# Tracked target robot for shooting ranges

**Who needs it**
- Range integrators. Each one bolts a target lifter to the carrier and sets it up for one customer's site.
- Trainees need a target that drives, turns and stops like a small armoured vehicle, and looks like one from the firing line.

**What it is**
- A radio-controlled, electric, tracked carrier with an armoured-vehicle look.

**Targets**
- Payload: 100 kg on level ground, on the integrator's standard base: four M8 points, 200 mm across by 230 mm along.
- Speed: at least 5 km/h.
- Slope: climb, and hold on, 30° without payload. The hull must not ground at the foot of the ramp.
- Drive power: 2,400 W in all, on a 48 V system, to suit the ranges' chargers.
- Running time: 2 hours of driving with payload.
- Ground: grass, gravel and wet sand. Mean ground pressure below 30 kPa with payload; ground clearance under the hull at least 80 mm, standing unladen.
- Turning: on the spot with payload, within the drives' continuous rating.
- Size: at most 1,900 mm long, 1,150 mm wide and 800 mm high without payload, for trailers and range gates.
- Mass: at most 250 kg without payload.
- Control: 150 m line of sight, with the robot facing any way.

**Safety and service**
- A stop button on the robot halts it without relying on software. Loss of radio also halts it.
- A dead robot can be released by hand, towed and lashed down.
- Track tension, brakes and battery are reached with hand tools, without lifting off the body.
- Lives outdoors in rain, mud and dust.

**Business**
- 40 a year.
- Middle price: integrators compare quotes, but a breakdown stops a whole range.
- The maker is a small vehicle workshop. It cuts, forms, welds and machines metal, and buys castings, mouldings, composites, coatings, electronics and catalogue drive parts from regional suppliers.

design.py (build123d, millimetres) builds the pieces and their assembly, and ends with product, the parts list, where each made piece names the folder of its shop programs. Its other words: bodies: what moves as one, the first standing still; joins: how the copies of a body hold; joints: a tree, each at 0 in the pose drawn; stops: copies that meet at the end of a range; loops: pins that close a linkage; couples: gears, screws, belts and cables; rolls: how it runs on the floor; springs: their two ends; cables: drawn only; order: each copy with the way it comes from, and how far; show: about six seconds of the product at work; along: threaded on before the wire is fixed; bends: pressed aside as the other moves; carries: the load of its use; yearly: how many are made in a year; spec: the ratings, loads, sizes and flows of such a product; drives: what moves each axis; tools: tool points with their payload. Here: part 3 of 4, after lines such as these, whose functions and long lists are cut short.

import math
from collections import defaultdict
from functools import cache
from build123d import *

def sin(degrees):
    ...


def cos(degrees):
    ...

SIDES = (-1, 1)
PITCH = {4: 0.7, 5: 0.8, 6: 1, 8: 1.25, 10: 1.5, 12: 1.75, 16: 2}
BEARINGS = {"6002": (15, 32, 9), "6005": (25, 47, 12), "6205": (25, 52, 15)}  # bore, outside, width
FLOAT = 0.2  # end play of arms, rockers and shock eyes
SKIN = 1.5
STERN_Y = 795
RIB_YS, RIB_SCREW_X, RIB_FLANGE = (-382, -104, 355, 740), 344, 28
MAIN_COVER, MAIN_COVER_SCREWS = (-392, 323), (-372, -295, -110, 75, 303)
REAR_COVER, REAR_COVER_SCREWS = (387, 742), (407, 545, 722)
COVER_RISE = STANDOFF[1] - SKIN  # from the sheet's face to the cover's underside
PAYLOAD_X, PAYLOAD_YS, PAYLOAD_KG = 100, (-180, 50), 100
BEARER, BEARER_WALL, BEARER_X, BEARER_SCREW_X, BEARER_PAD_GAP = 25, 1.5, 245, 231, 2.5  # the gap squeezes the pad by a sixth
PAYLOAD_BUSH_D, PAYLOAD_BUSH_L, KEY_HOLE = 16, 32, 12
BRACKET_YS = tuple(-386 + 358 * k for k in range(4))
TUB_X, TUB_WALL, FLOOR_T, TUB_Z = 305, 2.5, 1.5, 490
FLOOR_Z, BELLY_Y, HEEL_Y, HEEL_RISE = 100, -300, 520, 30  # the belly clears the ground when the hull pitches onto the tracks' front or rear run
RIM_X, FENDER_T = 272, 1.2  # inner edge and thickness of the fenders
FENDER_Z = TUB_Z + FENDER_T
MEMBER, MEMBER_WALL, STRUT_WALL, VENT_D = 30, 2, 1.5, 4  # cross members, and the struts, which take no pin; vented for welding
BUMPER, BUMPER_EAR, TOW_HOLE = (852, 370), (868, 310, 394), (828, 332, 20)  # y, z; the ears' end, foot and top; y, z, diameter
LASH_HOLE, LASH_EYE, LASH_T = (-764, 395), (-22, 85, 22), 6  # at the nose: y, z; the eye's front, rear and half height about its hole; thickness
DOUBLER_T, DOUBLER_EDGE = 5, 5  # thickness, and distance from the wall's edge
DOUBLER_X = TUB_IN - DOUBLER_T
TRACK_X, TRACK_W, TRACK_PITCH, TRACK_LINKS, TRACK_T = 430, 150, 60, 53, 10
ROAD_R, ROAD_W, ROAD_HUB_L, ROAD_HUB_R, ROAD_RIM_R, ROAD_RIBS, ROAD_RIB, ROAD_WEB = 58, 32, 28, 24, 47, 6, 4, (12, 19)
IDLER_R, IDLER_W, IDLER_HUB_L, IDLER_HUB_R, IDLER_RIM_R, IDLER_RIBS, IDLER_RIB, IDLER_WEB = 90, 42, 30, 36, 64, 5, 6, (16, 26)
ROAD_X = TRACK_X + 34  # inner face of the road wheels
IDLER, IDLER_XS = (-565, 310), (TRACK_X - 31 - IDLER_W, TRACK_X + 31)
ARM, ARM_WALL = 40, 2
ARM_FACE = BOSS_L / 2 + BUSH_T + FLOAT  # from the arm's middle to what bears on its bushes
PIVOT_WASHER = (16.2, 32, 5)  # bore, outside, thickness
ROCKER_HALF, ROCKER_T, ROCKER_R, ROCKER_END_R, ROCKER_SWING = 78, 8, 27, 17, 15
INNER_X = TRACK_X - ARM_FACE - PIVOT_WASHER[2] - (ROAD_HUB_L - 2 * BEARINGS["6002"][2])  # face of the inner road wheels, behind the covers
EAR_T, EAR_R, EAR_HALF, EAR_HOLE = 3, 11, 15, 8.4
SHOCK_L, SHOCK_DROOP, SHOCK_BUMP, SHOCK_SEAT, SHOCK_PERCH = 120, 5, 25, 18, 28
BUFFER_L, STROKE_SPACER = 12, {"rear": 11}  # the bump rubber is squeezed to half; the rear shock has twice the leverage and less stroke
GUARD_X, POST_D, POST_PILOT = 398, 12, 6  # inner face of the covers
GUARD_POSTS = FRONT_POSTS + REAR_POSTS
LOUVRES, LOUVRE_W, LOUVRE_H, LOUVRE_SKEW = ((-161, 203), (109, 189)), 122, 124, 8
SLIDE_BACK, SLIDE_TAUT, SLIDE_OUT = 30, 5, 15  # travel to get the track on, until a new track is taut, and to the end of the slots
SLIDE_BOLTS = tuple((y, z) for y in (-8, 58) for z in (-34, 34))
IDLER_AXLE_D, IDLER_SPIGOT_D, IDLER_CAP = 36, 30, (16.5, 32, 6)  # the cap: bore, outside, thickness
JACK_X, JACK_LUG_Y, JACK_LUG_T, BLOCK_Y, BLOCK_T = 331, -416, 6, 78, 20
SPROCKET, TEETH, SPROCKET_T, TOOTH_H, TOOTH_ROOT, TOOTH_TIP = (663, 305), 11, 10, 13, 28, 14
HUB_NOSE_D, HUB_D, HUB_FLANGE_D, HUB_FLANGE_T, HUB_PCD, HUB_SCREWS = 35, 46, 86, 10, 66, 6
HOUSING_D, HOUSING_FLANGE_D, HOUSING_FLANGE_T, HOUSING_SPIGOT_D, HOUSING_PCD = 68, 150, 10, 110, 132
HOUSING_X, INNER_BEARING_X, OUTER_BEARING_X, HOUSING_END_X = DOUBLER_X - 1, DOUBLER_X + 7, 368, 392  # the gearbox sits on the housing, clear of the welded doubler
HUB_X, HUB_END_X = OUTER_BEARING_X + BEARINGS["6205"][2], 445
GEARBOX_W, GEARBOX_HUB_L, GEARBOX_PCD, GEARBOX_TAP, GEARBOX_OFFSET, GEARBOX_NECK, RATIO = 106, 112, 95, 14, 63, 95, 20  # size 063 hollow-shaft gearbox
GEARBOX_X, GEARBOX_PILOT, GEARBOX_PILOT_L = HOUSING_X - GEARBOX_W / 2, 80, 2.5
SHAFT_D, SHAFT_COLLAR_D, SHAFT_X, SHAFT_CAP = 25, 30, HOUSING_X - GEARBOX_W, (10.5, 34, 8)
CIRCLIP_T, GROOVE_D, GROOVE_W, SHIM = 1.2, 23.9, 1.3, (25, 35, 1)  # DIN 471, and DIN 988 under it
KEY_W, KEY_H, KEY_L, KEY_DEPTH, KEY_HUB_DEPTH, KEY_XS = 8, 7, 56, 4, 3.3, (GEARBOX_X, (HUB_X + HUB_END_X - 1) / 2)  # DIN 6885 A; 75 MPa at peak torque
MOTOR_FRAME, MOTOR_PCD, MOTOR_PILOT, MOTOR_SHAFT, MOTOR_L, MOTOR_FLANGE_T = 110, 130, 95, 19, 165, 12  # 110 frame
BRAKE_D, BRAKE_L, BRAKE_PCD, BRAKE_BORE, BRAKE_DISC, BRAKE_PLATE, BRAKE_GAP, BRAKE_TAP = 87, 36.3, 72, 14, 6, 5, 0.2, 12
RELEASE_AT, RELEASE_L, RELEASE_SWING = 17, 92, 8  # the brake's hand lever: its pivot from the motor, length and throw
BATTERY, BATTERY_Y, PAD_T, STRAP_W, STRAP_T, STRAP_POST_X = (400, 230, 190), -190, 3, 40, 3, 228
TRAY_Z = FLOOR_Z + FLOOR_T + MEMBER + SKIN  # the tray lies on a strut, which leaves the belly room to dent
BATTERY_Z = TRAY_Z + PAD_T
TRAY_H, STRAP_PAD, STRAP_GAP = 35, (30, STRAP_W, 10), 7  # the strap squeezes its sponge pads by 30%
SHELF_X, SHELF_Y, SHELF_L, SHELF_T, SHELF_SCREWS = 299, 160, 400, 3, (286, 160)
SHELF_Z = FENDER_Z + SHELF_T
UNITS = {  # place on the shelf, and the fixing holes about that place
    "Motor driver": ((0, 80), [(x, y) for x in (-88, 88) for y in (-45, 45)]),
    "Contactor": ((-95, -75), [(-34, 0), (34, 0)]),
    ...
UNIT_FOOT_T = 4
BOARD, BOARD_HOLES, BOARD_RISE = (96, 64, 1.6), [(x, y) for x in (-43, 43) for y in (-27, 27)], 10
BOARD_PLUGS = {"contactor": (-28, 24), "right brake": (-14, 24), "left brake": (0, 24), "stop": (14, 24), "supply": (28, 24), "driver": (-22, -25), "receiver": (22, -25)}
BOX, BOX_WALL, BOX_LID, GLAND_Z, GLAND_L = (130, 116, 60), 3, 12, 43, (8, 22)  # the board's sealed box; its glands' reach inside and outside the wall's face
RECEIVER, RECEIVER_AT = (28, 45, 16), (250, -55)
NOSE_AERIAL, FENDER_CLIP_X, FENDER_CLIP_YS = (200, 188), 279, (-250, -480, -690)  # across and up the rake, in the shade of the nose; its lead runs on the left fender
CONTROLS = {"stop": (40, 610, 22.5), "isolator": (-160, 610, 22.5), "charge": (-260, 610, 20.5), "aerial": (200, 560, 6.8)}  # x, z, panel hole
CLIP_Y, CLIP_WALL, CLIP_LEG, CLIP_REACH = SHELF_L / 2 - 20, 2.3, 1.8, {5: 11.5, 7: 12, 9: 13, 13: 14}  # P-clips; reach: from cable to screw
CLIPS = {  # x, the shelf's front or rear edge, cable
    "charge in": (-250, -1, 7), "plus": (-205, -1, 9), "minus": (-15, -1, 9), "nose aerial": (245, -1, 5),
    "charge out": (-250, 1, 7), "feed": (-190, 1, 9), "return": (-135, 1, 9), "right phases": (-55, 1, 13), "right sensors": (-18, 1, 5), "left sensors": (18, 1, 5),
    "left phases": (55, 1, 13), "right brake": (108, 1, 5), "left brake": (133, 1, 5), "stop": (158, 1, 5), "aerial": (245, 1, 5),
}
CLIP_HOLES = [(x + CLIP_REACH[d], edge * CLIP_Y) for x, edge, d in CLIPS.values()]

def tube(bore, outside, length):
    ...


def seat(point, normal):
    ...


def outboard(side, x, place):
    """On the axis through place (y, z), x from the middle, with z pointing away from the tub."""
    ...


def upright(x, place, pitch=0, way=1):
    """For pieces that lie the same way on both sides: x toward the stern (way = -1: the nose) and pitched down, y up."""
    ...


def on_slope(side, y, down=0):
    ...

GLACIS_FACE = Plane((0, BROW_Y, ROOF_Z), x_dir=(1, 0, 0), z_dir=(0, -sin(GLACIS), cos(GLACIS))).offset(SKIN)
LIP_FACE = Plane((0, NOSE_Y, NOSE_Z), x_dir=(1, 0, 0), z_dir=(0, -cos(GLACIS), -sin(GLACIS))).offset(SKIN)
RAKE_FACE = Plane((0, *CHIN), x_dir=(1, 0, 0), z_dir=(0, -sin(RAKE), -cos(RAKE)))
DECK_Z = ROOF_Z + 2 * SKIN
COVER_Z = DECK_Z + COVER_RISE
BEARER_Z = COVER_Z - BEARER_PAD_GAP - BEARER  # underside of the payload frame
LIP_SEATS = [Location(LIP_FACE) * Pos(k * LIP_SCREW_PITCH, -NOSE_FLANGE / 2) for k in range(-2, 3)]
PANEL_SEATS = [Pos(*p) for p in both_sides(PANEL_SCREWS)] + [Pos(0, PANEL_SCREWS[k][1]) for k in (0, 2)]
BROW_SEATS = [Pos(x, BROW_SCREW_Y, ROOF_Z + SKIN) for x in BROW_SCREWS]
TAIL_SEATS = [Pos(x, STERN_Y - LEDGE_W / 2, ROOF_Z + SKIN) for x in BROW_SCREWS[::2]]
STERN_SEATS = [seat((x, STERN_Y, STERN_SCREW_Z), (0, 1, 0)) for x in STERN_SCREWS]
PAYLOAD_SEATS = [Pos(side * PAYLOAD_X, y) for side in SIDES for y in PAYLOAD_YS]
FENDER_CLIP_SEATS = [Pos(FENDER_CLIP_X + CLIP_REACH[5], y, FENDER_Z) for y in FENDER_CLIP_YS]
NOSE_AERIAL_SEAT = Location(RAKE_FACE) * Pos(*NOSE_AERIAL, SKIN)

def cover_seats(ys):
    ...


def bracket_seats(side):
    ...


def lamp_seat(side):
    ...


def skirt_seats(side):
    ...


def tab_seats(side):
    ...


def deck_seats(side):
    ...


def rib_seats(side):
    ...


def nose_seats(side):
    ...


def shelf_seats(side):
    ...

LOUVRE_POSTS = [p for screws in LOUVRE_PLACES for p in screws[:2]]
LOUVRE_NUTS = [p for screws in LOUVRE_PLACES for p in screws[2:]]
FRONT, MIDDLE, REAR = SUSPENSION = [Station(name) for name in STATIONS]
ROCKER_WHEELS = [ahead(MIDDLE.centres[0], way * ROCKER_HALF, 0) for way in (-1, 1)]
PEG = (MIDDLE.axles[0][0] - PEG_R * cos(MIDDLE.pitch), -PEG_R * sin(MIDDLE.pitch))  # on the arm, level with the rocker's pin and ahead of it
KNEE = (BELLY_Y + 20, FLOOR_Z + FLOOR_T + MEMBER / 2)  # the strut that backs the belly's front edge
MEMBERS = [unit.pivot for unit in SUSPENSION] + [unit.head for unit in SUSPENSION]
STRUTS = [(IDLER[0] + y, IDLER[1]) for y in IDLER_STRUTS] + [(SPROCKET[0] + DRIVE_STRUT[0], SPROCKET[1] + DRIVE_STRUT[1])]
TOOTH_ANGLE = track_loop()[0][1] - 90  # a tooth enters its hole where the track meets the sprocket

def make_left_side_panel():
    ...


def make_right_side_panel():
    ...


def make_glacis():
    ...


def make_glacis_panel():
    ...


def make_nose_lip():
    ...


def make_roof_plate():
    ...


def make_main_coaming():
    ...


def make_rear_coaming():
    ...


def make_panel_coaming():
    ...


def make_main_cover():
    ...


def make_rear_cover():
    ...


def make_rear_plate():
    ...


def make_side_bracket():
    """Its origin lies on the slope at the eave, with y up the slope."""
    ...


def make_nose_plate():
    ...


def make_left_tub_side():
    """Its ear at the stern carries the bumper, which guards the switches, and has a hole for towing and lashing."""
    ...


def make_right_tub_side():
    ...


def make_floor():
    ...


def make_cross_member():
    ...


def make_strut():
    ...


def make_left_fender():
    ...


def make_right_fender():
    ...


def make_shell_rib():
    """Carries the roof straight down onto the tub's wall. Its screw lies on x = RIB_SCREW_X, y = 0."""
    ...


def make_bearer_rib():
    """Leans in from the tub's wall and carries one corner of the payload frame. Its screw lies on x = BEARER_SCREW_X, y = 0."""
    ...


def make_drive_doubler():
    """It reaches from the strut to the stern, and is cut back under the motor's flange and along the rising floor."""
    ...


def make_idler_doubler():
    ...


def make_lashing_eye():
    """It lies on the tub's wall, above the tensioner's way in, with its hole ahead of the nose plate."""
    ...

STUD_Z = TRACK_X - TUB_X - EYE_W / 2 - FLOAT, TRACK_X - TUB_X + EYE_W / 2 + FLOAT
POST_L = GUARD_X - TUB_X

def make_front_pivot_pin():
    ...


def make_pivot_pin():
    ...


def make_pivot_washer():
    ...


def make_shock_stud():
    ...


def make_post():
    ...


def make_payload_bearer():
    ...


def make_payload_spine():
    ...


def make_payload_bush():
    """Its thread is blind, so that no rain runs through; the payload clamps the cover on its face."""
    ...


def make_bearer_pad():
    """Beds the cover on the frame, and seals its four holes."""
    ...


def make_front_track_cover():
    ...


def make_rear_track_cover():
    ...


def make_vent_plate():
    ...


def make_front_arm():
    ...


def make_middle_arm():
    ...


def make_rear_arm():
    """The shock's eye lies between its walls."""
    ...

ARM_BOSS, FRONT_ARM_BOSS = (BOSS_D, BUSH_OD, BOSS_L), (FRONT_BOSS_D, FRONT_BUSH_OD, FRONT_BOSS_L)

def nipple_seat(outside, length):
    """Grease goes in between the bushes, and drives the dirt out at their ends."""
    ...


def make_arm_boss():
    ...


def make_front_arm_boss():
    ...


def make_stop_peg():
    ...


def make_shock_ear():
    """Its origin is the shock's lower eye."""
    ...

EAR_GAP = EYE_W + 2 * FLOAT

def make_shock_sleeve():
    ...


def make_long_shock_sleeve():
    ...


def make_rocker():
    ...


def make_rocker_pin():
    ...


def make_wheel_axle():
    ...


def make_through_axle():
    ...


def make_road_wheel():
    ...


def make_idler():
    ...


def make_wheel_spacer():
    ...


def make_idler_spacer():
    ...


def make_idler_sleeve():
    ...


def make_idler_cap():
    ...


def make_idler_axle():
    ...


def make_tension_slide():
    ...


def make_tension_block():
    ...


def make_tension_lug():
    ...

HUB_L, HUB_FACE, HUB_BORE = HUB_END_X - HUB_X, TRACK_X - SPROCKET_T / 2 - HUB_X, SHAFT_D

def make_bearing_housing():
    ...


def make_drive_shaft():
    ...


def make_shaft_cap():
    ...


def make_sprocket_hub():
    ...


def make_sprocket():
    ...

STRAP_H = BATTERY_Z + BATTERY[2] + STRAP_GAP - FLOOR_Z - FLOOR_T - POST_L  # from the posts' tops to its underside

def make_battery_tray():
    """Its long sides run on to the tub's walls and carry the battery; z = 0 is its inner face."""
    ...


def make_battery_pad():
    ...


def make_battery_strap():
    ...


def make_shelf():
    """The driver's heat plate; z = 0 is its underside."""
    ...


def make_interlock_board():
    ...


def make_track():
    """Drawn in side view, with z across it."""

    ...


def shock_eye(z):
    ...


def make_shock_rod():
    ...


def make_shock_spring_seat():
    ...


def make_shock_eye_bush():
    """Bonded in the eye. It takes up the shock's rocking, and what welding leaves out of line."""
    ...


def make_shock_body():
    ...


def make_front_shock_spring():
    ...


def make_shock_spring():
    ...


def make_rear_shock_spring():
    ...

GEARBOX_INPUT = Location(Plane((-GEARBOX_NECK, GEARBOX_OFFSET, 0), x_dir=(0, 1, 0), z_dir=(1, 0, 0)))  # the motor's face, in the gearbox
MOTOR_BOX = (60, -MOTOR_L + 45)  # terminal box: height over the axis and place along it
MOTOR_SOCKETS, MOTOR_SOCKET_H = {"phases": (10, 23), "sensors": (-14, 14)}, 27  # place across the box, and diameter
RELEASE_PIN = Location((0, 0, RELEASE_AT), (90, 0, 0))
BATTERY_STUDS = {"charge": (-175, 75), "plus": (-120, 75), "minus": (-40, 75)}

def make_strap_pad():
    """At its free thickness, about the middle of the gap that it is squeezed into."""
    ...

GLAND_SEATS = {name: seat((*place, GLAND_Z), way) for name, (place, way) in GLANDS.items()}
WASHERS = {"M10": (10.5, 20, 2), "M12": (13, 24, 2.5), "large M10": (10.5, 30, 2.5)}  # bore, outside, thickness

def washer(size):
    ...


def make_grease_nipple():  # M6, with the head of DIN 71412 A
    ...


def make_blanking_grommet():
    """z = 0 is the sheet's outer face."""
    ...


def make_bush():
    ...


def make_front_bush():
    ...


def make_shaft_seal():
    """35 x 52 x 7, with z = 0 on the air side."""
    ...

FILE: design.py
@cache
def make_circlip():  # DIN 471
    inner, lug = GROOVE_D / 2, 4.4
    with BuildPart() as clip:
        with BuildSketch():
            with Locations((0, 0.6)):
                Circle(inner + 2.4)
            Rectangle(12.2, 2 * inner, align=(Align.CENTER, Align.MAX))
            Circle(inner + lug, mode=Mode.INTERSECT)
            Circle(inner, mode=Mode.SUBTRACT)
            Rectangle(4.2, 2 * inner, align=(Align.CENTER, Align.MAX), mode=Mode.SUBTRACT)
            with Locations((-4.1, -13.8), (4.1, -13.8)):
                Circle(1, mode=Mode.SUBTRACT)
        extrude(amount=CIRCLIP_T)
    return clip.part


@cache
def p_clip(d):  # band and rubber lining as one
    """The cable runs along y over the origin."""
    height = d / 2 + CLIP_WALL
    with BuildPart() as clip:
        with BuildSketch():
            Rectangle(CLIP_REACH[d] + 6, 12, align=(Align.MIN, Align.CENTER))
            with Locations((CLIP_REACH[d], 0)):
                Circle(2.65, mode=Mode.SUBTRACT)
        extrude(amount=CLIP_LEG)
        with Locations(Location((0, 0, height), (90, 0, 0))):
            Cylinder(height, 14.4)
            Hole(d / 2)
    return clip.part


@cache
def make_key():
    with BuildPart() as key:
        with BuildSketch():
            SlotOverall(KEY_L, KEY_W)
        extrude(amount=KEY_H)
    return key.part


# ---------------------------------------------------------------- where each copy goes, what joins it, and in which order
placed, bodies = defaultdict(list), defaultdict(list, hull=[])
joins, joints, stops, loops, couples, springs, bends, drives, on_ground, order = ([] for _ in range(10))
SIDE_NAME, X_AXIS, TOP, FLIP = {-1: "right", 1: "left"}, [1, 0, 0], (0, 0, 1), Rot(180, 0, 0)


def put(piece, at=Location(), body="hull"):
    placed[piece].append(at)
    copy = f"{piece}-{len(placed[piece])}"
    bodies[body].append(copy)
    return copy


def way_of(at):
    return [round(v, 5) for v in at.z_axis.direction]


def step(steps, copies, way=None, travel=60, **more):
    steps.append({"put": [copies] if isinstance(copies, str) else list(copies), **({"from": list(way), "travel": travel} if way else {}), **more})
    return copies


def group(steps, name, built, way=None, travel=60, **more):
    steps.append({"group": name, "steps": built})
    step(steps, f"@{name}", way, travel, **more)


def fit(steps, piece, seats, body="hull", travel=60, back=False, drop=0):
    """Copies that come in along the z of their seats (from behind, if back), after a drop into the tub; one step for each direction."""
    copies, by_way = [put(piece, at, body) for at in seats], defaultdict(list)
    for copy, at in zip(copies, seats):
        by_way[tuple(way_of(at * FLIP if back else at))].append(copy)
    for way, some in by_way.items():
        if drop:
            step(steps, some, path=[[travel * v for v in way], [0, 0, drop]])
        else:
            step(steps, some, way, travel)
    return copies


def join(how, copies, *others):
    joins.extend([copy, other, how] for copy in ([copies] if isinstance(copies, str) else copies) for other in others)


def lifted(seats, height):
    return [at * Pos(0, 0, height) for at in seats]


def clinch(steps, sheet, seats, depth, thread=6):
    """Nuts pressed into the back of a sheet, which lies depth under the seats."""
    join("press", fit(steps, f"Clinch nut M{thread}", [at * FLIP for at in lifted(seats, -depth)], travel=12), sheet)


def nutted(piece, seats, depth, way=None, travel=60, at=Location(), small=(), standoffs=(), steps=order):
    """A sheet that gets its nuts and standoffs at the press, before it is welded or screwed on."""
    built = []
    sheet = step(built, put(piece, at))
    clinch(built, sheet, seats, depth)
    clinch(built, sheet, small, depth, 5)
    join("press", fit(built, "Standoff M5", lifted(standoffs, -depth), travel=25, back=True), sheet)
    group(steps, f"{sheet} with nuts", built, way, travel)
    return sheet


def screws(seats, height, steps=order):
    return fit(steps, "Panel screw", lifted(seats, height), travel=20)


def hinge(name, parent, at, axis=X_AXIS, **more):
    joints.append({"name": name, "type": "hinge", "on": parent, "moves": name, "at": list(at), "axis": list(axis), **more})


def bearing(steps, size, at, way, inner_body, outer_body):
    rings = put(f"Bearing {size} inner ring", at, inner_body), put(f"Bearing {size} outer ring", at, outer_body)
    return step(steps, rings, way_of(way), 30)


def wheel(piece, at, name, parent, inner=False):
    """A nylon wheel, built up with its bearings and spacer, and pushed onto its axle; an inner one is first lifted up beside the tub."""
    size, spacer, hub = ("6005", "Idler spacer", IDLER_HUB_L) if piece == "Idler" else ("6002", "Wheel spacer", ROAD_HUB_L)
    steps, width = [], BEARINGS[size][2]
    copy = step(steps, put(piece, at, name))
    first = bearing(steps, size, at, at * FLIP, parent, name)
    fit(steps, spacer, lifted([at], width), parent, 40)
    second = bearing(steps, size, at * Pos(0, 0, hub - width), at, parent, name)
    join("press", [first[1], second[1]], copy)
    if inner:
        group(order, f"{name} set", steps, path=[[49 * v for v in way_of(at)], [0, 0, -200]])
    else:
        group(order, f"{name} set", steps, way_of(at), 200)
    hinge(name, parent, at.position)
    return copy


def nut_and_washer(at, thread, body="hull", inner=False):
    way_in = {"travel": 22, "drop": -200} if inner else {"travel": 40}
    fit(order, f"Washer M{thread}", [at], body, **way_in)
    fit(order, f"Lock nut M{thread}", lifted([at], WASHERS[f"M{thread}"][2]), body, **way_in)


# Every screw that goes into a tapped hole or a clinch nut has medium threadlocker, which is not listed as a join
# Tub: MIG-welded in a jig, then powder-coated with its seats, threads and clamped faces masked
floor = nutted("Floor", STERN_SEATS, FLOOR_T)
tub_sides = {side: nutted(f"{SIDE_NAME[side].title()} tub side", nose_seats(side), TUB_WALL, (side, 0, 0)) for side in SIDES}
join("weld", tub_sides.values(), floor)

knee = step(order, put("Strut", upright(0, KNEE)), TOP, 420)
join("weld", [knee, *[step(order, put("Cross member", upright(0, place)), TOP, 420) for place in (*MEMBERS, BUMPER)]], *tub_sides.values())
doublers = defaultdict(list)
for side, wall in tub_sides.items():
    plates = {name: put(f"{name} doubler", upright(side * (DOUBLER_X + DOUBLER_T / 2) - DOUBLER_T / 2, place)) for name, place in (("Idler", IDLER), ("Drive", SPROCKET))}
    join("weld", step(order, plates.values(), path=[[-side * 100, 0, 0], [0, 0, 300]]), wall)
    for name, plate in plates.items():
        doublers[name].append(plate)
for place, name, way in zip(STRUTS, ("Idler", "Idler", "Drive"), (-1, 1, -1)):
    strut = step(order, put("Strut", upright(0, place)), path=[[0, way * (MEMBER + 5), 0], [0, 0, 300]])
    join("weld", strut, *tub_sides.values(), *doublers[name])
for side, wall in tub_sides.items():
    outward = (side, 0, 0)
    pins = [put("Front pivot pin" if unit is FRONT else "Pivot pin", outboard(side, TUB_X, unit.pivot)) for unit in SUSPENSION]
    studs = [put("Shock stud", outboard(side, TUB_X, unit.head)) for unit in SUSPENSION]
    lug = put("Tension lug", Location(Plane((side * JACK_X, JACK_LUG_Y + JACK_LUG_T / 2, IDLER[1]), x_dir=outward, z_dir=(0, 1, 0))))
    posts = [put("Post", outboard(side, TUB_X, place)) for place in (*LOUVRE_POSTS, *GUARD_POSTS)]
    lashing_eye = put("Lashing eye", upright(side * (TUB_X + LASH_T / 2) - LASH_T / 2, LASH_HOLE))
    join("weld", wall, *step(order, [*pins, *studs, lug, lashing_eye, *posts], outward))
cradle = put("Battery tray", Pos(0, BATTERY_Y, TRAY_Z))
strap_posts = [put("Post", Pos(side * STRAP_POST_X, BATTERY_Y, FLOOR_Z + FLOOR_T)) for side in SIDES]
step(order, [cradle, *strap_posts], TOP, 420)
join("weld", floor, knee, *strap_posts)
join("weld", [knee, *tub_sides.values()], cradle)
bearer_seats = []
for side, wall in tub_sides.items():
    fender = nutted(f"{SIDE_NAME[side].title()} fender", skirt_seats(side) + shelf_seats(side), FENDER_T, TOP, small=FENDER_CLIP_SEATS * (side > 0))
    facing, corners = Rot(0, 0, 90 - 90 * side), [Pos(side * BEARER_SCREW_X, y, BEARER_Z) for y in PAYLOAD_YS]
    ribs = [nutted("Shell rib", [at], SKIN, TOP, at=Pos(0, y) * facing) for y, at in zip(RIB_YS, rib_seats(side))]
    ribs += [nutted("Bearer rib", [at], SKIN, TOP, at=Pos(0, y) * facing) for y, at in zip(PAYLOAD_YS, corners)]
    join("weld", [wall, *ribs], fender)
    bearer_seats += corners

# Final drives
motor_faces = {}
for side in SIDES:
    outward, drive, rotor = (side, 0, 0), f"{SIDE_NAME[side]} sprocket", f"{SIDE_NAME[side]} rotor"
    turn = Rot(0, 0, side * TOOTH_ANGLE)

    def axis(x):
        return outboard(side, x, SPROCKET)

    steps = []
    housing = step(steps, put("Bearing housing", axis(HOUSING_X)))
    inner = bearing(steps, "6205", axis(INNER_BEARING_X), axis(0) * FLIP, drive, "hull")
    shaft = step(steps, put("Drive shaft", axis(SHAFT_X) * turn, drive), outward, 220)
    outer = bearing(steps, "6205", axis(OUTER_BEARING_X), axis(0), drive, "hull")
    join("press", [inner[0], outer[0]], shaft)
    step(steps, put("Shim ring", axis(INNER_BEARING_X - SHIM[2]), drive), (-side, 0, 0), 125)
    join("snap", step(steps, put("Circlip", axis(INNER_BEARING_X - SHIM[2] - CIRCLIP_T), drive), (-side, 0, 0), 125), shaft)
    for x, way in zip(KEY_XS, (-side, side)):
        key_seat = axis(x) * turn * Location(Plane((SHAFT_D / 2 - KEY_DEPTH, 0, 0), x_dir=(0, 0, 1), z_dir=(1, 0, 0)))
        join("press", step(steps, put("Key", key_seat, drive), path=[[(KEY_DEPTH + 1) * v for v in way_of(key_seat)], [way * 90, 0, 0]]), shaft)
    seal = step(steps, put("Shaft seal", axis(HOUSING_END_X) * FLIP), outward)
    join("press", [inner[1], outer[1], seal], housing)
    group(order, f"{SIDE_NAME[side]} bearing set", steps, outward, 140)
    fit(order, "Mount screw", [axis(TUB_X + HOUSING_FLANGE_T) * at for at in PolarLocations(HOUSING_PCD / 2, 4, 45).local_locations])

    steps, box = [], upright(side * GEARBOX_X, SPROCKET)
    face = motor_faces[side] = box * GEARBOX_INPUT
    output, pinion = put("Gearbox output", axis(GEARBOX_X) * turn, drive), put("Gearbox input", face, rotor)
    step(steps, [put("Gearbox case", box), output, pinion])
    motor = step(steps, [put("Motor stator", face), put("Motor rotor", face, rotor)], (0, -1, 0))
    fit(steps, "Flange screw", [face * at * FLIP for at in lifted(PolarLocations(MOTOR_PCD / 2, 4, 45).local_locations, -MOTOR_FLANGE_T)], travel=30)
    tail = face * Pos(0, 0, -MOTOR_L) * FLIP
    release = f"{SIDE_NAME[side]} brake release"
    brake = step(steps, [put("Brake body", tail), put("Brake lever", tail, release), put("Brake armature", tail), put("Brake disc", tail, rotor)], (0, -1, 0))
    fit(steps, "Brake screw", [tail * at for at in lifted(PolarLocations(BRAKE_PCD / 2, 3, 60).local_locations, BRAKE_L)])
    group(order, f"{SIDE_NAME[side]} gear motor", steps, path=[[-side * (GEARBOX_HUB_L + 4), 0, 0], [0, 0, 500]])
    fit(order, "Housing screw", [axis(TUB_X + HOUSING_FLANGE_T) * at for at in PolarLocations(GEARBOX_PCD / 2, 4, 45).local_locations])
    hinge(drive, "hull", axis(TRACK_X).position)
    hinge(rotor, "hull", face.position, (0, 1, 0))
    hinge(release, "hull", (tail * RELEASE_PIN).position, range=[0, RELEASE_SWING], holds_by=brake[:2])
    couples.append({"follows": rotor, "drive": drive, "ratio": RATIO, "between": [pinion, output], "unit": True})
    drives.append({"joint": drive, "by": motor, "rated": 67, "peak": 135, "speed": 900, "brake": True})  # 3.8 and 7.6 N m, 20:1, 89%

# Running gear
for side in SIDES:
    outward, name, rolling = (side, 0, 0), SIDE_NAME[side], {}  # rolling: the wheels that the track turns, by joint

    # Tensioner: the screw's two jam nuts bear on the lug, and its thread pushes the slide
    slide, jack = f"{name} tensioner", f"{name} tension screw"
    jack_head = seat((side * JACK_X, JACK_LUG_Y + JACK_LUG_T + FLOAT, IDLER[1]), (0, 1, 0))
    jack_screw = fit(order, "Tension screw", [jack_head], jack, 110)[0]
    for k in range(2):
        fit(order, "Jam nut", [seat((side * JACK_X, JACK_LUG_Y - FLOAT - 8 * k, IDLER[1]), (0, -1, 0))], jack, 100)
    steps = []
    plate = step(steps, put("Tension slide", outboard(side, TUB_X, IDLER), slide))
    idler_axle = put("Idler axle", outboard(side, TUB_X, IDLER), slide)
    block = put("Tension block", Location(Plane((side * JACK_X, IDLER[0] + BLOCK_Y + BLOCK_T / 2, IDLER[1]), x_dir=outward, z_dir=(0, 1, 0))), slide)
    join("weld", step(steps, [idler_axle, block], outward), plate)
    group(order, f"{slide} weldment", steps, (0, -1, 0), 220)
    clamp_seats = [outboard(side, DOUBLER_X, (IDLER[0] + y, IDLER[1] + z)) * FLIP for y, z in SLIDE_BOLTS]
    clamp_washers = fit(order, "Washer M10", clamp_seats, slide, drop=300)
    clamp_screws = fit(order, "Clamp screw", lifted(clamp_seats, WASHERS["M10"][2]), slide, drop=300)
    joints.append({"name": slide, "type": "slide", "on": "hull", "moves": slide, "at": [side * TUB_X, *IDLER], "axis": [0, -1, 0], "range": [-SLIDE_BACK, SLIDE_TAUT],
                   "holds_by": [clamp_washers[0], doublers["Idler"][SIDES.index(side)]]})
    stops.append({"joint": slide, "at": -SLIDE_BACK, "between": [clamp_screws[0], tub_sides[side]]})
    hinge(jack, "hull", jack_head.position, (0, 1, 0), range=[travel * 360 / PITCH[16] for travel in (-SLIDE_BACK, SLIDE_TAUT)])
    couples.append({"follows": slide, "drive": jack, "ratio": PITCH[16] / 360, "between": [block, jack_screw]})

    # Covers
    def flat(x, place=(0, 0)):
        return upright(side * (x + SKIN / 2) - SKIN / 2, place)

    nutted("Front track cover", [outboard(side, GUARD_X, place) for place in LOUVRE_NUTS], 0, outward, 160, flat(GUARD_X))
    step(order, put("Rear track cover", flat(GUARD_X)), outward, 160)
    screws([outboard(side, GUARD_X, place) for place in GUARD_POSTS], SKIN)
    step(order, [put("Vent plate", flat(GUARD_X + SKIN, place)) for place in LOUVRES], outward, 160)
    screws([outboard(side, GUARD_X, place) for place in LOUVRE_POSTS], 2 * SKIN)
    fit(order, "Short panel screw", [outboard(side, GUARD_X + 2 * SKIN, place) for place in LOUVRE_NUTS], travel=20)  # they end short of the inner wheels

    # Sprocket
    drive, hub = f"{name} sprocket", outboard(side, HUB_X, SPROCKET) * Rot(0, 0, side * TOOTH_ANGLE)
    step(order, put("Sprocket hub", hub, drive), outward)
    fit(order, "Shaft cap", lifted([hub], HUB_L), drive, 20)
    fit(order, "Shaft screw", lifted([hub], HUB_L + SHAFT_CAP[2]), drive, 30)
    sprocket = step(order, put("Sprocket", hub * Pos(0, 0, HUB_FACE), drive), outward)
    fit(order, "Sprocket screw", [hub * at for at in lifted(PolarLocations(HUB_PCD / 2, HUB_SCREWS, 30).local_locations, HUB_FACE + SPROCKET_T)], drive)

    # Suspension
    outer_wheels, inner_wheels = [], []  # place, and the body that carries the axle
    for unit in SUSPENSION:
        arm, rocker, top, damper = (f"{name} {unit.name} {part}" for part in ("arm", "rocker", "shock", "damper"))
        frame, steps = upright(side * TRACK_X, unit.pivot, unit.pitch, unit.way), []
        beam = step(steps, put(f"{unit.name.title()} arm", frame, arm))
        # The end arms' nipples look out of their open ends; the middle arm's look out of its top, as the front shock stands before its end
        boss_piece, bush_piece, (boss_d, _, boss_l) = ("Front arm boss", "Front bush", FRONT_ARM_BOSS) if unit is FRONT else ("Arm boss", "Bush", ARM_BOSS)
        boss_seats = [frame * Pos(x, y, -boss_l / 2) * Rot(0, 0, turn) for (x, y), turn in ([((0, 0), 90), (unit.axles[0], 90)] if unit is MIDDLE else [((0, 0), 180)])]
        bosses = fit(steps, boss_piece, boss_seats, arm)
        if unit is MIDDLE:
            peg = step(steps, put("Stop peg", frame * Pos(*PEG) * Rot(90 - 90 * side, 0, 0) * Pos(0, 0, -ARM / 2), arm), outward)
            join("weld", peg, beam)
        else:
            join("weld", fit(steps, "Through axle", [outboard(side, TRACK_X, place) for place in unit.centres], arm, 120), beam)
        if unit is not REAR:
            ears = [put("Shock ear", frame * Pos(*unit.eye, way * (EAR_GAP + EAR_T) / 2), arm) for way in SIDES]
            join("weld", step(steps, ears, list(Plane(frame).y_dir)), beam)
        join("weld", bosses, beam)
        for boss, at in zip(bosses, boss_seats):
            join("press", fit(steps, bush_piece, [at * FLIP, at * Pos(0, 0, boss_l)], arm, 20), boss)
        fit(steps, "Grease nipple", [at * nipple_seat(boss_d, boss_l) for at in boss_seats], arm, 20)

        eye = Location(Plane((side * TRACK_X, *unit.head), x_dir=X_AXIS, z_dir=(0, sin(unit.lean), cos(unit.lean))))
        built, gap = [], ARM - 2 * ARM_WALL if unit is REAR else EAR_GAP
        rod, tube_copy, rubber, *_ = step(built, [put("Shock rod", eye, top), put("Shock body", eye, damper), put("Bump rubber", eye, top),
                                                  put("Shock eye bush", eye * shock_eye(0), top), put("Shock eye bush", eye * shock_eye(-SHOCK_L), damper)])
        anvil = step(built, put("Stroke spacer", eye, damper), X_AXIS, 40) if unit.name in STROKE_SPACER else tube_copy
        spring = put("Shock spring" if unit is MIDDLE else f"{unit.name.title()} shock spring", eye * Pos(0, 0, SHOCK_PERCH - SHOCK_L))
        step(built, spring, way_of(eye), 120)
        step(built, put("Shock spring seat", eye, top), X_AXIS, 40)
        fit(built, "Long shock sleeve" if unit is REAR else "Shock sleeve", [outboard(side, TRACK_X - gap / 2, unit.foot)], arm, 40)
        group(steps, f"{top} set", built, way_of(eye))
        grip = ARM if unit is REAR else EAR_GAP + 2 * EAR_T
        ends = [outboard(side, TRACK_X + grip / 2, unit.foot), outboard(side, TRACK_X - grip / 2, unit.foot) * FLIP][::unit.way]  # the long screw's nut would touch the cover
        fit(steps, "Long shock screw" if unit is REAR else "Shock screw", ends[:1], arm)
        fit(steps, "Lock nut M8", ends[1:], arm, 20)

        if unit is MIDDLE:
            built, face = [], outboard(side, TRACK_X + ARM_FACE, unit.centres[0])
            link = step(built, put("Rocker", face, rocker))
            axles = fit(built, "Wheel axle", [outboard(side, TRACK_X + ARM_FACE, place) for place in ROCKER_WHEELS], rocker, 70, back=True)
            join("press", axles + fit(built, "Rocker pin", [face * FLIP], rocker, 130, back=True), link)
            group(steps, f"{rocker} set", built, outward, 130)
            fit(steps, "Pivot washer", lifted([face * FLIP], 2 * ARM_FACE), rocker, 70)
            fit(steps, "Wheel spacer", lifted([face * FLIP], 2 * ARM_FACE + PIVOT_WASHER[2]), rocker, 70)
        outer_wheels += [(place, rocker) for place in ROCKER_WHEELS] if unit is MIDDLE else [(place, arm) for place in unit.centres]
        inner_wheels += [(place, rocker if unit is MIDDLE else arm) for place in unit.centres]

        group(order, f"{arm} set", steps, outward, 130)
        pin_end = outboard(side, TRACK_X + ARM_FACE, unit.pivot)
        retainer, fastener, thickness = ("Pivot washer", "Lock nut M16", PIVOT_WASHER[2]) if unit is FRONT else ("End washer", "End screw", WASHERS["large M10"][2])
        fit(order, retainer, [pin_end], travel=40)
        fit(order, fastener, lifted([pin_end], thickness), travel=40)
        nut_and_washer(outboard(side, TUB_X + STUD_Z[1], unit.head), 10)

        hinge(arm, "hull", frame.position, (unit.way, 0, 0), range=unit.lift)
        hinge(top, "hull", eye.position, range=unit.sway)
        joints.append({"name": damper, "type": "slide", "on": top, "moves": damper, "at": list(eye.position), "axis": way_of(eye), "range": [-SHOCK_DROOP, unit.bump]})
        loops.append({"between": [damper, arm], "at": [side * TRACK_X, *unit.foot], "axis": X_AXIS})
        springs.append({"copy": spring, "from": [top, list((eye * Pos(0, 0, -SHOCK_SEAT)).position)], "to": [damper, list((eye * Pos(0, 0, SHOCK_PERCH - SHOCK_L)).position)]})
        stops.extend({"joint": arm, "at": end, "between": [rod, other]} for end, other in zip(unit.lift, (tube_copy, anvil)))
        bends.append([rubber, anvil])
        if unit is MIDDLE:
            hinge(rocker, arm, face.position, range=[-ROCKER_SWING, ROCKER_SWING], after={arm: 0.8 * unit.lift[1]})
            stops.extend({"joint": rocker, "at": way * ROCKER_SWING, "between": [link, peg]} for way in SIDES)

    # Wheels and track: the guide lugs run between the outer and the inner wheels
    for k, (place, carrier) in enumerate(outer_wheels, 1):
        road, at = f"{name} wheel {k}", outboard(side, ROAD_X, place)
        rolling[road] = wheel("Road wheel", at, road, carrier)
        nut_and_washer(at * Pos(0, 0, ROAD_HUB_L), 12, carrier)
    for k, (place, carrier) in enumerate(inner_wheels, 1):
        road, at = f"{name} inner wheel {k}", outboard(side, INNER_X, place) * FLIP
        rolling[road] = wheel("Road wheel", at, road, carrier, inner=True)
        nut_and_washer(at * Pos(0, 0, ROAD_HUB_L), 12, carrier, inner=True)
    for x, which in zip(IDLER_XS, ("inner", "outer")):
        if which == "outer":
            fit(order, "Idler sleeve", [outboard(side, IDLER_XS[0] + IDLER_HUB_L, IDLER)], slide, 140)
        rolling[f"{name} {which} idler"] = wheel("Idler", outboard(side, x, IDLER) * Rot(0, 0, side * 58), f"{name} {which} idler", slide)
    idler_end = outboard(side, IDLER_XS[1] + IDLER_HUB_L, IDLER)
    fit(order, "Idler cap", [idler_end], slide, 40)
    fit(order, "Lock nut M16", lifted([idler_end], IDLER_CAP[2]), slide, 40)
    track = step(order, put("Track", upright(side * TRACK_X, (0, 0))), in_place="wound")
    # A new track is taut here; the slots go on to SLIDE_OUT for a stretched one
    stops.append({"joint": slide, "at": SLIDE_TAUT, "between": [rolling[f"{name} outer idler"], track]})
    on_ground.append([f"{name} wheel 3", rolling[f"{name} wheel 3"]])
    # The sprocket's teeth drive the track; the wheels only roll on it
    couples.extend({"follows": joint, "drive": drive, "between": [copy, sprocket], "belt": track} for joint, copy in rolling.items())

# Battery and electrics
join("glue", step(order, put("Battery pad", Pos(0, BATTERY_Y, BATTERY_Z - PAD_T)), TOP, 420), cradle)
step(order, put("Battery", Pos(0, BATTERY_Y, BATTERY_Z)), TOP, 420)
strap_at = Pos(0, BATTERY_Y, FLOOR_Z + FLOOR_T + POST_L)
steps = []
strap = step(steps, put("Battery strap", strap_at))
join("glue", fit(steps, "Strap pad", [strap_at * Pos(side * (BATTERY[0] - STRAP_PAD[0] - 8) / 2, 0, STRAP_H - STRAP_GAP / 2) for side in SIDES], travel=20, back=True), strap)
past_the_ribs = [[0, 0, 200], [0, -75, 0], [0, 0, 350]]
group(order, "padded strap", steps, path=past_the_ribs)
step(order, [put("Panel screw", strap_at * Pos(side * STRAP_POST_X, 0, STRAP_T)) for side in SIDES], path=past_the_ribs)

steps, shelf_top = [], Pos(0, SHELF_Y, SHELF_Z)
shelf = step(steps, put("Shelf", Pos(0, SHELF_Y, FENDER_Z)))
unit_seats = [shelf_top * Pos(*place) * Pos(*hole) for place, holes in UNITS.values() for hole in holes]
clip_seats = [shelf_top * Pos(*hole) for hole in CLIP_HOLES]
clinch(steps, shelf, unit_seats + clip_seats, SHELF_T, 5)
step(steps, [put(unit, shelf_top * Pos(*place)) for unit, (place, _) in UNITS.items()], TOP)
fit(steps, "Cover screw", lifted(unit_seats, UNIT_FOOT_T), travel=20)
board_box = shelf_top * Pos(*UNITS["Board box"][0])
board_top = board_box * Pos(0, 0, BOARD_RISE + BOARD[2])
step(steps, put("Interlock board", board_box * Pos(0, 0, BOARD_RISE)), TOP, 80)
fit(steps, "Board screw", [board_top * Pos(*hole) for hole in BOARD_HOLES], travel=70)
fit(steps, "Cable gland", [board_box * at for at in GLAND_SEATS.values()], travel=12)
step(steps, put("Board box lid", board_box), TOP)
join("glue", step(steps, put("Receiver", shelf_top * Pos(*RECEIVER_AT)), TOP), shelf)  # on foam tape, which is not drawn
group(order, "equipment shelf", steps, path=[[0, 0, 3], [0, 240, 0], [0, 0, 260]])  # it slides in under the bearer ribs
screws(shelf_seats(-1) + shelf_seats(1), SHELF_T)
step(order, [put(f"Cable clip {d}", shelf_top * Pos(x, edge * CLIP_Y)) for x, edge, d in CLIPS.values()], TOP)
step(order, [put("Cable clip 5", Pos(FENDER_CLIP_X, y, FENDER_Z)) for y in FENDER_CLIP_YS], TOP)
fit(order, "Cover screw", lifted(clip_seats + FENDER_CLIP_SEATS, CLIP_LEG), travel=20)

# Nose plate and shell
steps, behind = [], Pos(0, 0, -SKIN) * FLIP
step(steps, put("Nose plate"))
fit(steps, "Nose aerial", [NOSE_AERIAL_SEAT], travel=20)
fit(steps, "Nose aerial nut", [NOSE_AERIAL_SEAT * behind], travel=20)
group(order, "nose", steps, list(RAKE_FACE.z_dir))
screws(nose_seats(-1) + nose_seats(1), SKIN)
steps, panel_seats = [], [Location(GLACIS_FACE) * at for at in PANEL_SEATS]
glacis = nutted("Glacis", BROW_SEATS + LIP_SEATS, SKIN, standoffs=panel_seats, steps=steps)
panels = [nutted(f"{SIDE_NAME[side].title()} side panel", bracket_seats(side) + tab_seats(side) + deck_seats(side), SKIN, (side, 0, 0), steps=steps) for side in SIDES]
join("weld", panels, glacis)  # outside corner seams, TIG, ground flush
hatches = {"Panel": Location(GLACIS_FACE), "Main": Pos(0, 0, DECK_Z), "Rear": Pos(0, 0, DECK_Z)}
join("weld", fit(steps, "Panel coaming", [hatches["Panel"]]), glacis)  # coamings are stitch-welded, and caulked after coating
group(order, "shell", steps, TOP, 300)
for side in SIDES:
    screws(rib_seats(side) + skirt_seats(side), SKIN)

steps = []
rear_plate = step(steps, put("Rear plate"))
clinch(steps, rear_plate, TAIL_SEATS, SKIN)
control = {name: Location(Plane((x, STERN_Y + SKIN, z), x_dir=(1, 0, 0), z_dir=(0, 1, 0))) for name, (x, z, _) in CONTROLS.items()}
step(steps, [put("Stop button body", control["stop"]), put("Stop button head", control["stop"], "stop button")], (0, 1, 0))
fit(steps, "Stop button nut", [control["stop"] * behind], travel=20)
step(steps, put("Stop button contacts", control["stop"]), (0, -1, 0))
step(steps, [put("Isolator", control["isolator"]), put("Charging socket", control["charge"])], (0, -1, 0))
step(steps, [put("Isolator nut", control["isolator"]), put("Socket nut", control["charge"]), put("Aerial", control["aerial"])], (0, 1, 0))
fit(steps, "Aerial nut", [control["aerial"] * behind], travel=20)
joints.append({"name": "stop button", "type": "slide", "on": "hull", "moves": "stop button", "at": list(control["stop"].position), "axis": [0, -1, 0], "range": [0, 5]})
group(order, "stern", steps, (0, 1, 0), 120)
screws(STERN_SEATS + tab_seats(-1) + tab_seats(1), SKIN)

steps, roof_seats = [], lifted(cover_seats(MAIN_COVER_SCREWS) + cover_seats(REAR_COVER_SCREWS), DECK_Z)
roof = nutted("Roof plate", [], SKIN, standoffs=roof_seats, steps=steps)
for which in ("Main", "Rear"):
    join("weld", fit(steps, f"{which} coaming", [hatches[which]]), roof)
group(order, "roof", steps, TOP)  # its laps are bedded in sealant, which is not drawn
screws(BROW_SEATS + TAIL_SEATS + deck_seats(-1) + deck_seats(1), SKIN)
for which, at in hatches.items():
    join("glue", fit(order, f"{which} seal", [at]), f"{which} coaming-1")

steps, middle_z = [], BEARER_Z + BEARER / 2
spine = step(steps, put("Payload spine", Location(Plane((0, sum(PAYLOAD_YS) / 2, middle_z), x_dir=(0, 0, -1), z_dir=(0, 1, 0)))))
bearers = [step(steps, put("Payload bearer", Pos(0, y, middle_z)), TOP) for y in PAYLOAD_YS]
join("weld", bearers, spine)
payload_points = fit(steps, "Payload bush", lifted(PAYLOAD_SEATS, COVER_Z - PAYLOAD_BUSH_L))
for point, bearer in zip(payload_points, 2 * bearers):
    join("weld", point, bearer)
join("glue", fit(steps, "Bearer pad", [Pos(0, 0, BEARER_Z + BEARER)]), spine, *bearers)
group(order, "payload frame", steps, TOP)
fit(order, "Panel screw", lifted(bearer_seats, BEARER_WALL), travel=40)

step(order, [put(cover, Pos(0, 0, COVER_Z)) for cover in ("Main cover", "Rear cover")], TOP)
step(order, put("Glacis panel", Location(GLACIS_FACE.offset(COVER_RISE))), list(GLACIS_FACE.z_dir))
fit(order, "Cover screw", lifted(roof_seats + panel_seats, COVER_RISE + SKIN), travel=20)
step(order, put("Nose lip"), list(LIP_FACE.z_dir))
fit(order, "Lip screw", lifted(LIP_SEATS, SKIN), travel=20)
for side, panel in zip(SIDES, panels):
    join("snap", fit(order, "Blanking grommet", [lamp_seat(side)], travel=20), panel)
    fit(order, "Side bracket", [on_slope(side, y) for y in BRACKET_YS])
    screws(bracket_seats(side), SKIN)


# ---------------------------------------------------------------- harness
def cable(d, colour, start, *between, end):
    """From one terminal to another, each a point and the way that it faces, through the points and clips between."""
    route = [start, *[p if len(p) == 2 else (p, None) for p in between], (end[0], -Vector(end[1]))]
    points = [Vector(p) for p, _ in route]
    ways = [(points[k + 1] - points[k]).normalized() + (points[k] - points[k - 1]).normalized() if way is None else Vector(way) for k, (_, way) in enumerate(route)]
    return {"d": d, "finish": f"{colour} rubber", "through": [["hull", list(p), list(way.normalized())] for p, way in zip(points, ways)]}


FORE, AFT = (0, -1, 0), (0, 1, 0)


def terminal(unit, x, y, z, way):
    place = RECEIVER_AT if unit == "Receiver" else UNITS[unit][0]
    return (place[0] + x, SHELF_Y + place[1] + y, SHELF_Z + z), way


def clip(name, way=AFT):
    """Where a cable enters and leaves its clip."""
    x, edge, d = CLIPS[name]
    return [((x, SHELF_Y + edge * CLIP_Y + along * way[1], SHELF_Z + d / 2 + CLIP_WALL), way) for along in (-8, 8)]


def battery_stud(name):
    return (BATTERY_STUDS[name][0], BATTERY_Y + BATTERY_STUDS[name][1], BATTERY_Z + BATTERY[2] + 16), TOP


def board_lead(name):
    """From a plug on the board out through its gland."""
    gland = board_box * GLAND_SEATS[name]
    plug = tuple((board_top * Pos(*BOARD_PLUGS[name], 7)).position), TOP
    return [plug, *[(tuple((gland * Pos(0, 0, reach)).position), way_of(gland)) for reach in (-GLAND_L[0], GLAND_L[1])]]


def panel_back(name, x, depth):
    return tuple((control[name] * Pos(x, 0, -depth)).position), FORE


def motor_socket(side, name):
    return tuple((motor_faces[side] * Pos(MOTOR_BOX[0] + MOTOR_SOCKET_H, MOTOR_SOCKETS[name][0], MOTOR_BOX[1])).position), TOP


def brake_lead(side):
    at = motor_faces[side] * Pos(0, 0, 4 - MOTOR_L - BRAKE_L)
    way = Vector(-side * sin(45), 0, cos(45))
    return tuple(at.position + way * BRAKE_D / 2), tuple(way)


# Rails
#   51.2 V, 120 A peak: battery, 100 A fuse, isolator, contactor, driver (16 mm2). The converter taps it behind the isolator, through a 5 A fuse of its own (1.5 mm2).
#   24 V, 5 A: converter to the interlock board and its 4 A fuse. Through the stop button it feeds the contactor's coil (0.3 A) and both brakes (0.83 A each).
#   5 V, 0.5 A: the board's regulator, for its controller and the receiver. The driver has its own 5 V for the Hall sensors.
# Loads and inputs
#   Right and left motor: driver channels 1 and 2, 29 A rated and 58 A peak each, by a 3 x 6 mm2 cable; their Hall sensors by a screened 5-core cable.
#   Right and left brake, contactor: one MOSFET each on the board, by 2-core cables. The button drops them at once, without software.
#   Driver: the board sends it speed, steering and release, and reads its ready and moving lines. When the radio's enable fails, the board ramps the
#   speed down at 1.5 m/s2 and then sets the brakes; it also sets them at rest, and at once when ready falls or its wire breaks.
#   Receiver: speed, steering and enable go to the board. It takes the better of two aerials, at the stern and at the nose, as the hull shades either from half the field.
#   Charging socket: the battery's own fused charge port.
# Plugs at the board, latched or keyed: supply JST NV, stop button Molex Micro-Fit 3.0, the three coils JST VH, receiver and driver JST XH of 5 and 6 ways.
# Lugs and plugs are not drawn
cables = [
    cable(9, "red", battery_stud("plus"), (-175, -105, 455), *clip("plus"), end=terminal("Fuse holder", 0, -42, 14, FORE)),
    cable(9, "red", terminal("Fuse holder", 0, 42, 14, AFT), *clip("feed"), (-180, 590, 570), end=panel_back("isolator", -15, 58)),
    cable(9, "red", panel_back("isolator", 15, 58), (-140, 590, 570), *clip("return", FORE), (-115, 200, 540), end=terminal("Contactor", 0, 18, 66, AFT)),
    cable(9, "red", terminal("Contactor", 6, -12, 66, X_AXIS), (-62, 78, 558), (-45, 112, 532), end=terminal("Motor driver", -45, -64, 16, FORE)),
    cable(9, "black", battery_stud("minus"), (-25, -105, 455), *clip("minus"), end=terminal("Motor driver", -15, -64, 16, FORE)),
    cable(3, "red", terminal("Contactor", 6, 12, 66, X_AXIS), (-20, 80, 565), end=terminal("Tap fuse holder", -9, 0, 30, TOP)),
    cable(3, "red", terminal("Tap fuse holder", 9, 0, 30, TOP), (48, 105, 552), (75, 140, 516), (110, 152, 510), (170, 166, 510), end=terminal("Converter", -25, -37, 10, FORE)),
    cable(3, "black", terminal("Motor driver", 5, -64, 16, FORE), (40, 152, 502), (170, 155, 502), end=terminal("Converter", -12, -37, 10, FORE)),
    cable(5, "grey", *board_lead("supply"), (208, 162, 528), end=terminal("Converter", 15, -37, 10, FORE)),
    cable(5, "grey", *board_lead("contactor"), (70, 156, 538), (20, 128, 545), (-30, 88, 524), end=terminal("Contactor", 24, 0, 24, X_AXIS)),
    cable(5, "yellow", *board_lead("stop"), (156, 240, 522), *clip("stop"), (156, 420, 548), (120, 520, 585), end=panel_back("stop", 0, 47)),
    cable(5, "grey", *board_lead("right brake"), (110, 240, 522), *clip("right brake"), (80, 388, 478), (0, 392, 462), (-160, 378, 440), end=brake_lead(-1)),
    cable(5, "grey", *board_lead("left brake"), (134, 240, 522), *clip("left brake"), (145, 384, 480), (175, 378, 440), end=brake_lead(1)),
    cable(4, "grey", *board_lead("receiver"), (246, 36, 526), end=terminal("Receiver", -5, -RECEIVER[1] / 2, 8, FORE)),
    cable(4, "grey", *board_lead("driver"), (40, 42, 545), (54, 80, 530), (55, 125, 514), end=terminal("Motor driver", 55, -64, 16, FORE)),
    cable(5, "black", terminal("Receiver", 0, RECEIVER[1] / 2, 8, AFT), (250, 185, 536), (248, 272, 534), *clip("aerial"), (232, 480, 560), end=panel_back("aerial", 0, 10)),

    cable(5, "black", terminal("Receiver", 8, -RECEIVER[1] / 2, 8, FORE), (256, 30, 501), *clip("nose aerial", FORE),
          *[((FENDER_CLIP_X, y + along, FENDER_Z + 2.5 + CLIP_WALL), FORE) for y in FENDER_CLIP_YS for along in (8, -8)], (250, -722, 490), (215, -700, 452),
          end=(tuple((NOSE_AERIAL_SEAT * Pos(0, 0, -10)).position), way_of(NOSE_AERIAL_SEAT * FLIP))),
    cable(7, "black", battery_stud("charge"), (-230, -105, 455), *clip("charge in"), *clip("charge out"), (-256, 590, 580), end=panel_back("charge", 0, 15)),
    *[cable(13, "orange", terminal("Motor driver", side * 55, 64, 11, AFT), *clip(f"{name} phases"), (side * 115, 425, 525), (side * 200, 445, 528), end=motor_socket(side, "phases"))
      for side, name in SIDE_NAME.items()],
    *[cable(5, "grey", terminal("Motor driver", side * 18, 64, 8, AFT), *clip(f"{name} sensors"), (side * 70, 455, 505), (side * 205, 485, 505), end=motor_socket(side, "sensors"))
      for side, name in SIDE_NAME.items()],
]

# ---------------------------------------------------------------- materials and bought units
S235, S355, DC01, C45 = "mild steel S235", "structural steel S355", "steel DC01", "steel C45"
FREE_CUTTING, ALUMINIUM = "free-cutting steel 11SMnPb30", "aluminium 6061-T6"
TAN, OLIVE, YELLOW, CREAM, ZINC = "#c9b27a paint", "#6e6a50 paint", "#d9a80f paint", "#e9e4c8 plastic", "zinc steel"
SHOCK = "oil damper for a coil-over spring, 125 mm, stroke 30, with rubber eye bushes, bump rubber, stroke spacer and slotted spring seat"
GEARBOX = "right-angle hypoid gearbox size 063, 20:1, hollow output 25, 180 N m"
MOTOR = "brushless motor 110 frame, 48 V 1200 W, 3000 rpm, 3.8 N m, 7.6 peak, with Hall sensors, steel rear face and shaft for a brake"
BRAKE = "spring-applied brake 4 N m, 24 V, bore 14, 87 x 36.3, with latching hand release"
STOP = "latching emergency stop mushroom button for a 22.3 hole, two NC contacts 10 A"
SOCKET = "charging socket M20, keyed, two poles 10 A, dead until the charger is on"
AERIAL = "whip aerial 2.4 GHz, right-angle SMA bulkhead"
PUCK = "low puck aerial 2.4 GHz, SMA bulkhead"
ENCLOSURE = "polycarbonate box IP66 130 x 116 x 72, with feet, M3 inserts, seven M12 entries and a latching, gasketed lid"
P_CLIP = "one-screw cable clamp for {} mm, rubber-lined, 12 wide, M5"
SPONGE = "self-adhesive EPDM sponge seal strip 3/8 x 1/4 inch, {} m"


def thread(male, d, pitch, z0, z1, at=Location()):
    return {"male": male, "d": d, "pitch": pitch, "from": list((at * Pos(0, 0, z0)).position), "to": list((at * Pos(0, 0, z1)).position)}


def tapped(d, circle, count, start, z0, z1, frame=Location()):
    return [thread(False, d, PITCH[d], z0, z1, frame * at) for at in PolarLocations(circle / 2, count, start).local_locations]


GEARBOX_THREADS = [hole for way in SIDES for hole in tapped(8, GEARBOX_PCD, 4, 45, way * GEARBOX_W / 2, way * (GEARBOX_W / 2 - GEARBOX_TAP))]
GEARBOX_THREADS += tapped(8, MOTOR_PCD, 4, 45, 0, MOTOR_FLANGE_T, GEARBOX_INPUT)
MOTOR_THREADS = tapped(4, BRAKE_PCD, 3, 60, -MOTOR_L, BRAKE_TAP - MOTOR_L)
BOX_THREADS = [thread(False, 3, 0.5, BOARD_RISE, BOARD_RISE - 8, Pos(*hole)) for hole in BOARD_HOLES] + [thread(False, 12, 1.5, 0, -BOX_WALL, at) for at in GLAND_SEATS.values()]


def made(folder, material, finish, threads=()):
    return {"folder": folder, "material": material, "finish": finish, **({"threads": threads} if threads else {})}


def bought(name, material, finish, grams, threads=()):
    return {"bought": name, "material": material, "finish": finish, "grams": grams, **({"threads": threads} if threads else {})}


if __name__ == "__main__":
    assembly = Compound(children=[
        *[at * make_floor() for at in placed["Floor"]],  # Floor
        *[at * make_right_tub_side() for at in placed["Right tub side"]],  # Right tub side
        *[at * make_left_tub_side() for at in placed["Left tub side"]],  # Left tub side
        *[at * make_cross_member() for at in placed["Cross member"]],  # Cross member
        *[at * make_strut() for at in placed["Strut"]],  # Strut
        *[at * make_idler_doubler() for at in placed["Idler doubler"]],  # Idler doubler
        *[at * make_drive_doubler() for at in placed["Drive doubler"]],  # Drive doubler
        *[at * make_front_pivot_pin() for at in placed["Front pivot pin"]],  # Front pivot pin
        *[at * make_pivot_pin() for at in placed["Pivot pin"]],  # Pivot pin
        *[at * make_shock_stud() for at in placed["Shock stud"]],  # Shock stud
        *[at * make_tension_lug() for at in placed["Tension lug"]],  # Tension lug
        *[at * make_lashing_eye() for at in placed["Lashing eye"]],  # Lashing eye
        *[at * make_post() for at in placed["Post"]],  # Post
        *[at * make_battery_tray() for at in placed["Battery tray"]],  # Battery tray
        *[at * make_right_fender() for at in placed["Right fender"]],  # Right fender
        *[at * make_left_fender() for at in placed["Left fender"]],  # Left fender
        *[at * make_shell_rib() for at in placed["Shell rib"]],  # Shell rib
        *[at * make_bearer_rib() for at in placed["Bearer rib"]],  # Bearer rib
        *[at * make_bearing_housing() for at in placed["Bearing housing"]],  # Bearing housing
        *[at * make_drive_shaft() for at in placed["Drive shaft"]],  # Drive shaft
        *[at * make_shaft_cap() for at in placed["Shaft cap"]],  # Shaft cap
        *[at * make_idler_cap() for at in placed["Idler cap"]],  # Idler cap
        *[at * make_pivot_washer() for at in placed["Pivot washer"]],  # Pivot washer
        *[at * make_sprocket_hub() for at in placed["Sprocket hub"]],  # Sprocket hub
        *[at * make_sprocket() for at in placed["Sprocket"]],  # Sprocket
        *[at * make_road_wheel() for at in placed["Road wheel"]],  # Road wheel
        *[at * make_idler() for at in placed["Idler"]],  # Idler
        *[at * make_wheel_spacer() for at in placed["Wheel spacer"]],  # Wheel spacer
        *[at * make_idler_spacer() for at in placed["Idler spacer"]],  # Idler spacer
        *[at * make_idler_sleeve() for at in placed["Idler sleeve"]],  # Idler sleeve
        *[at * make_tension_slide() for at in placed["Tension slide"]],  # Tension slide
        *[at * make_idler_axle() for at in placed["Idler axle"]],  # Idler axle
        *[at * make_tension_block() for at in placed["Tension block"]],  # Tension block
        *[at * make_front_track_cover() for at in placed["Front track cover"]],  # Front track cover
        *[at * make_rear_track_cover() for at in placed["Rear track cover"]],  # Rear track cover
        *[at * make_vent_plate() for at in placed["Vent plate"]],  # Vent plate
        *[at * make_front_arm() for at in placed["Front arm"]],  # Front arm
        *[at * make_middle_arm() for at in placed["Middle arm"]],  # Middle arm
        *[at * make_rear_arm() for at in placed["Rear arm"]],  # Rear arm
        *[at * make_arm_boss() for at in placed["Arm boss"]],  # Arm boss
        *[at * make_front_arm_boss() for at in placed["Front arm boss"]],  # Front arm boss
        *[at * make_stop_peg() for at in placed["Stop peg"]],  # Stop peg
        *[at * make_through_axle() for at in placed["Through axle"]],  # Through axle
        *[at * make_shock_ear() for at in placed["Shock ear"]],  # Shock ear
        *[at * make_shock_sleeve() for at in placed["Shock sleeve"]],  # Shock sleeve
        *[at * make_long_shock_sleeve() for at in placed["Long shock sleeve"]],  # Long shock sleeve
        *[at * make_front_shock_spring() for at in placed["Front shock spring"]],  # Front shock spring
        *[at * make_shock_spring() for at in placed["Shock spring"]],  # Shock spring
        *[at * make_rear_shock_spring() for at in placed["Rear shock spring"]],  # Rear shock spring
        *[at * make_rocker() for at in placed["Rocker"]],  # Rocker
        *[at * make_wheel_axle() for at in placed["Wheel axle"]],  # Wheel axle
        *[at * make_rocker_pin() for at in placed["Rocker pin"]],  # Rocker pin
        *[at * make_battery_pad() for at in placed["Battery pad"]],  # Battery pad
        *[at * make_battery_strap() for at in placed["Battery strap"]],  # Battery strap
        *[at * make_shelf() for at in placed["Shelf"]],  # Shelf
        *[at * make_interlock_board() for at in placed["Interlock board"]],  # Interlock board
        *[at * make_nose_plate() for at in placed["Nose plate"]],  # Nose plate
        *[at * make_glacis() for at in placed["Glacis"]],  # Glacis
        *[at * make_right_side_panel() for at in placed["Right side panel"]],  # Right side panel
        *[at * make_left_side_panel() for at in placed["Left side panel"]],  # Left side panel
        *[at * make_rear_plate() for at in placed["Rear plate"]],  # Rear plate
        *[at * make_roof_plate() for at in placed["Roof plate"]],  # Roof plate
        *[at * make_main_cover() for at in placed["Main cover"]],  # Main cover
        *[at * make_rear_cover() for at in placed["Rear cover"]],  # Rear cover
        *[at * make_glacis_panel() for at in placed["Glacis panel"]],  # Glacis panel
        *[at * make_nose_lip() for at in placed["Nose lip"]],  # Nose lip
        *[at * make_side_bracket() for at in placed["Side bracket"]],  # Side bracket
        *[at * make_main_coaming() for at in placed["Main coaming"]],  # Main coaming
        *[at * make_rear_coaming() for at in placed["Rear coaming"]],  # Rear coaming
        *[at * make_panel_coaming() for at in placed["Panel coaming"]],  # Panel coaming
        *[at * make_payload_bearer() for at in placed["Payload bearer"]],  # Payload bearer
        *[at * make_payload_spine() for at in placed["Payload spine"]],  # Payload spine
        *[at * make_payload_bush() for at in placed["Payload bush"]],  # Payload bush
        *[at * make_bearer_pad() for at in placed["Bearer pad"]],  # Bearer pad
        *[at * washer("large M10") for at in placed["End washer"]],  # End washer
        *[at * make_circlip() for at in placed["Circlip"]],  # Circlip
        *[at * tube(*SHIM) for at in placed["Shim ring"]],  # Shim ring
        *[at * make_strap_pad() for at in placed["Strap pad"]],  # Strap pad
        *[at * p_clip(5) for at in placed["Cable clip 5"]],  # Cable clip 5
        *[at * p_clip(7) for at in placed["Cable clip 7"]],  # Cable clip 7
        *[at * p_clip(9) for at in placed["Cable clip 9"]],  # Cable clip 9
        *[at * p_clip(13) for at in placed["Cable clip 13"]],  # Cable clip 13
        *[at * make_bush() for at in placed["Bush"]],  # Bush
        *[at * make_front_bush() for at in placed["Front bush"]],  # Front bush
        *[at * make_grease_nipple() for at in placed["Grease nipple"]],  # Grease nipple
        *[at * make_blanking_grommet() for at in placed["Blanking grommet"]],  # Blanking grommet
        *[at * make_shaft_seal() for at in placed["Shaft seal"]],  # Shaft seal
        *[at * make_key() for at in placed["Key"]],  # Key
        *[at * make_track() for at in placed["Track"]],  # Track
        *[at * make_shock_rod() for at in placed["Shock rod"]],  # Shock rod
        *[at * make_shock_body() for at in placed["Shock body"]],  # Shock body
        *[at * make_shock_spring_seat() for at in placed["Shock spring seat"]],  # Shock spring seat
        *[at * make_shock_eye_bush() for at in placed["Shock eye bush"]],  # Shock eye bush
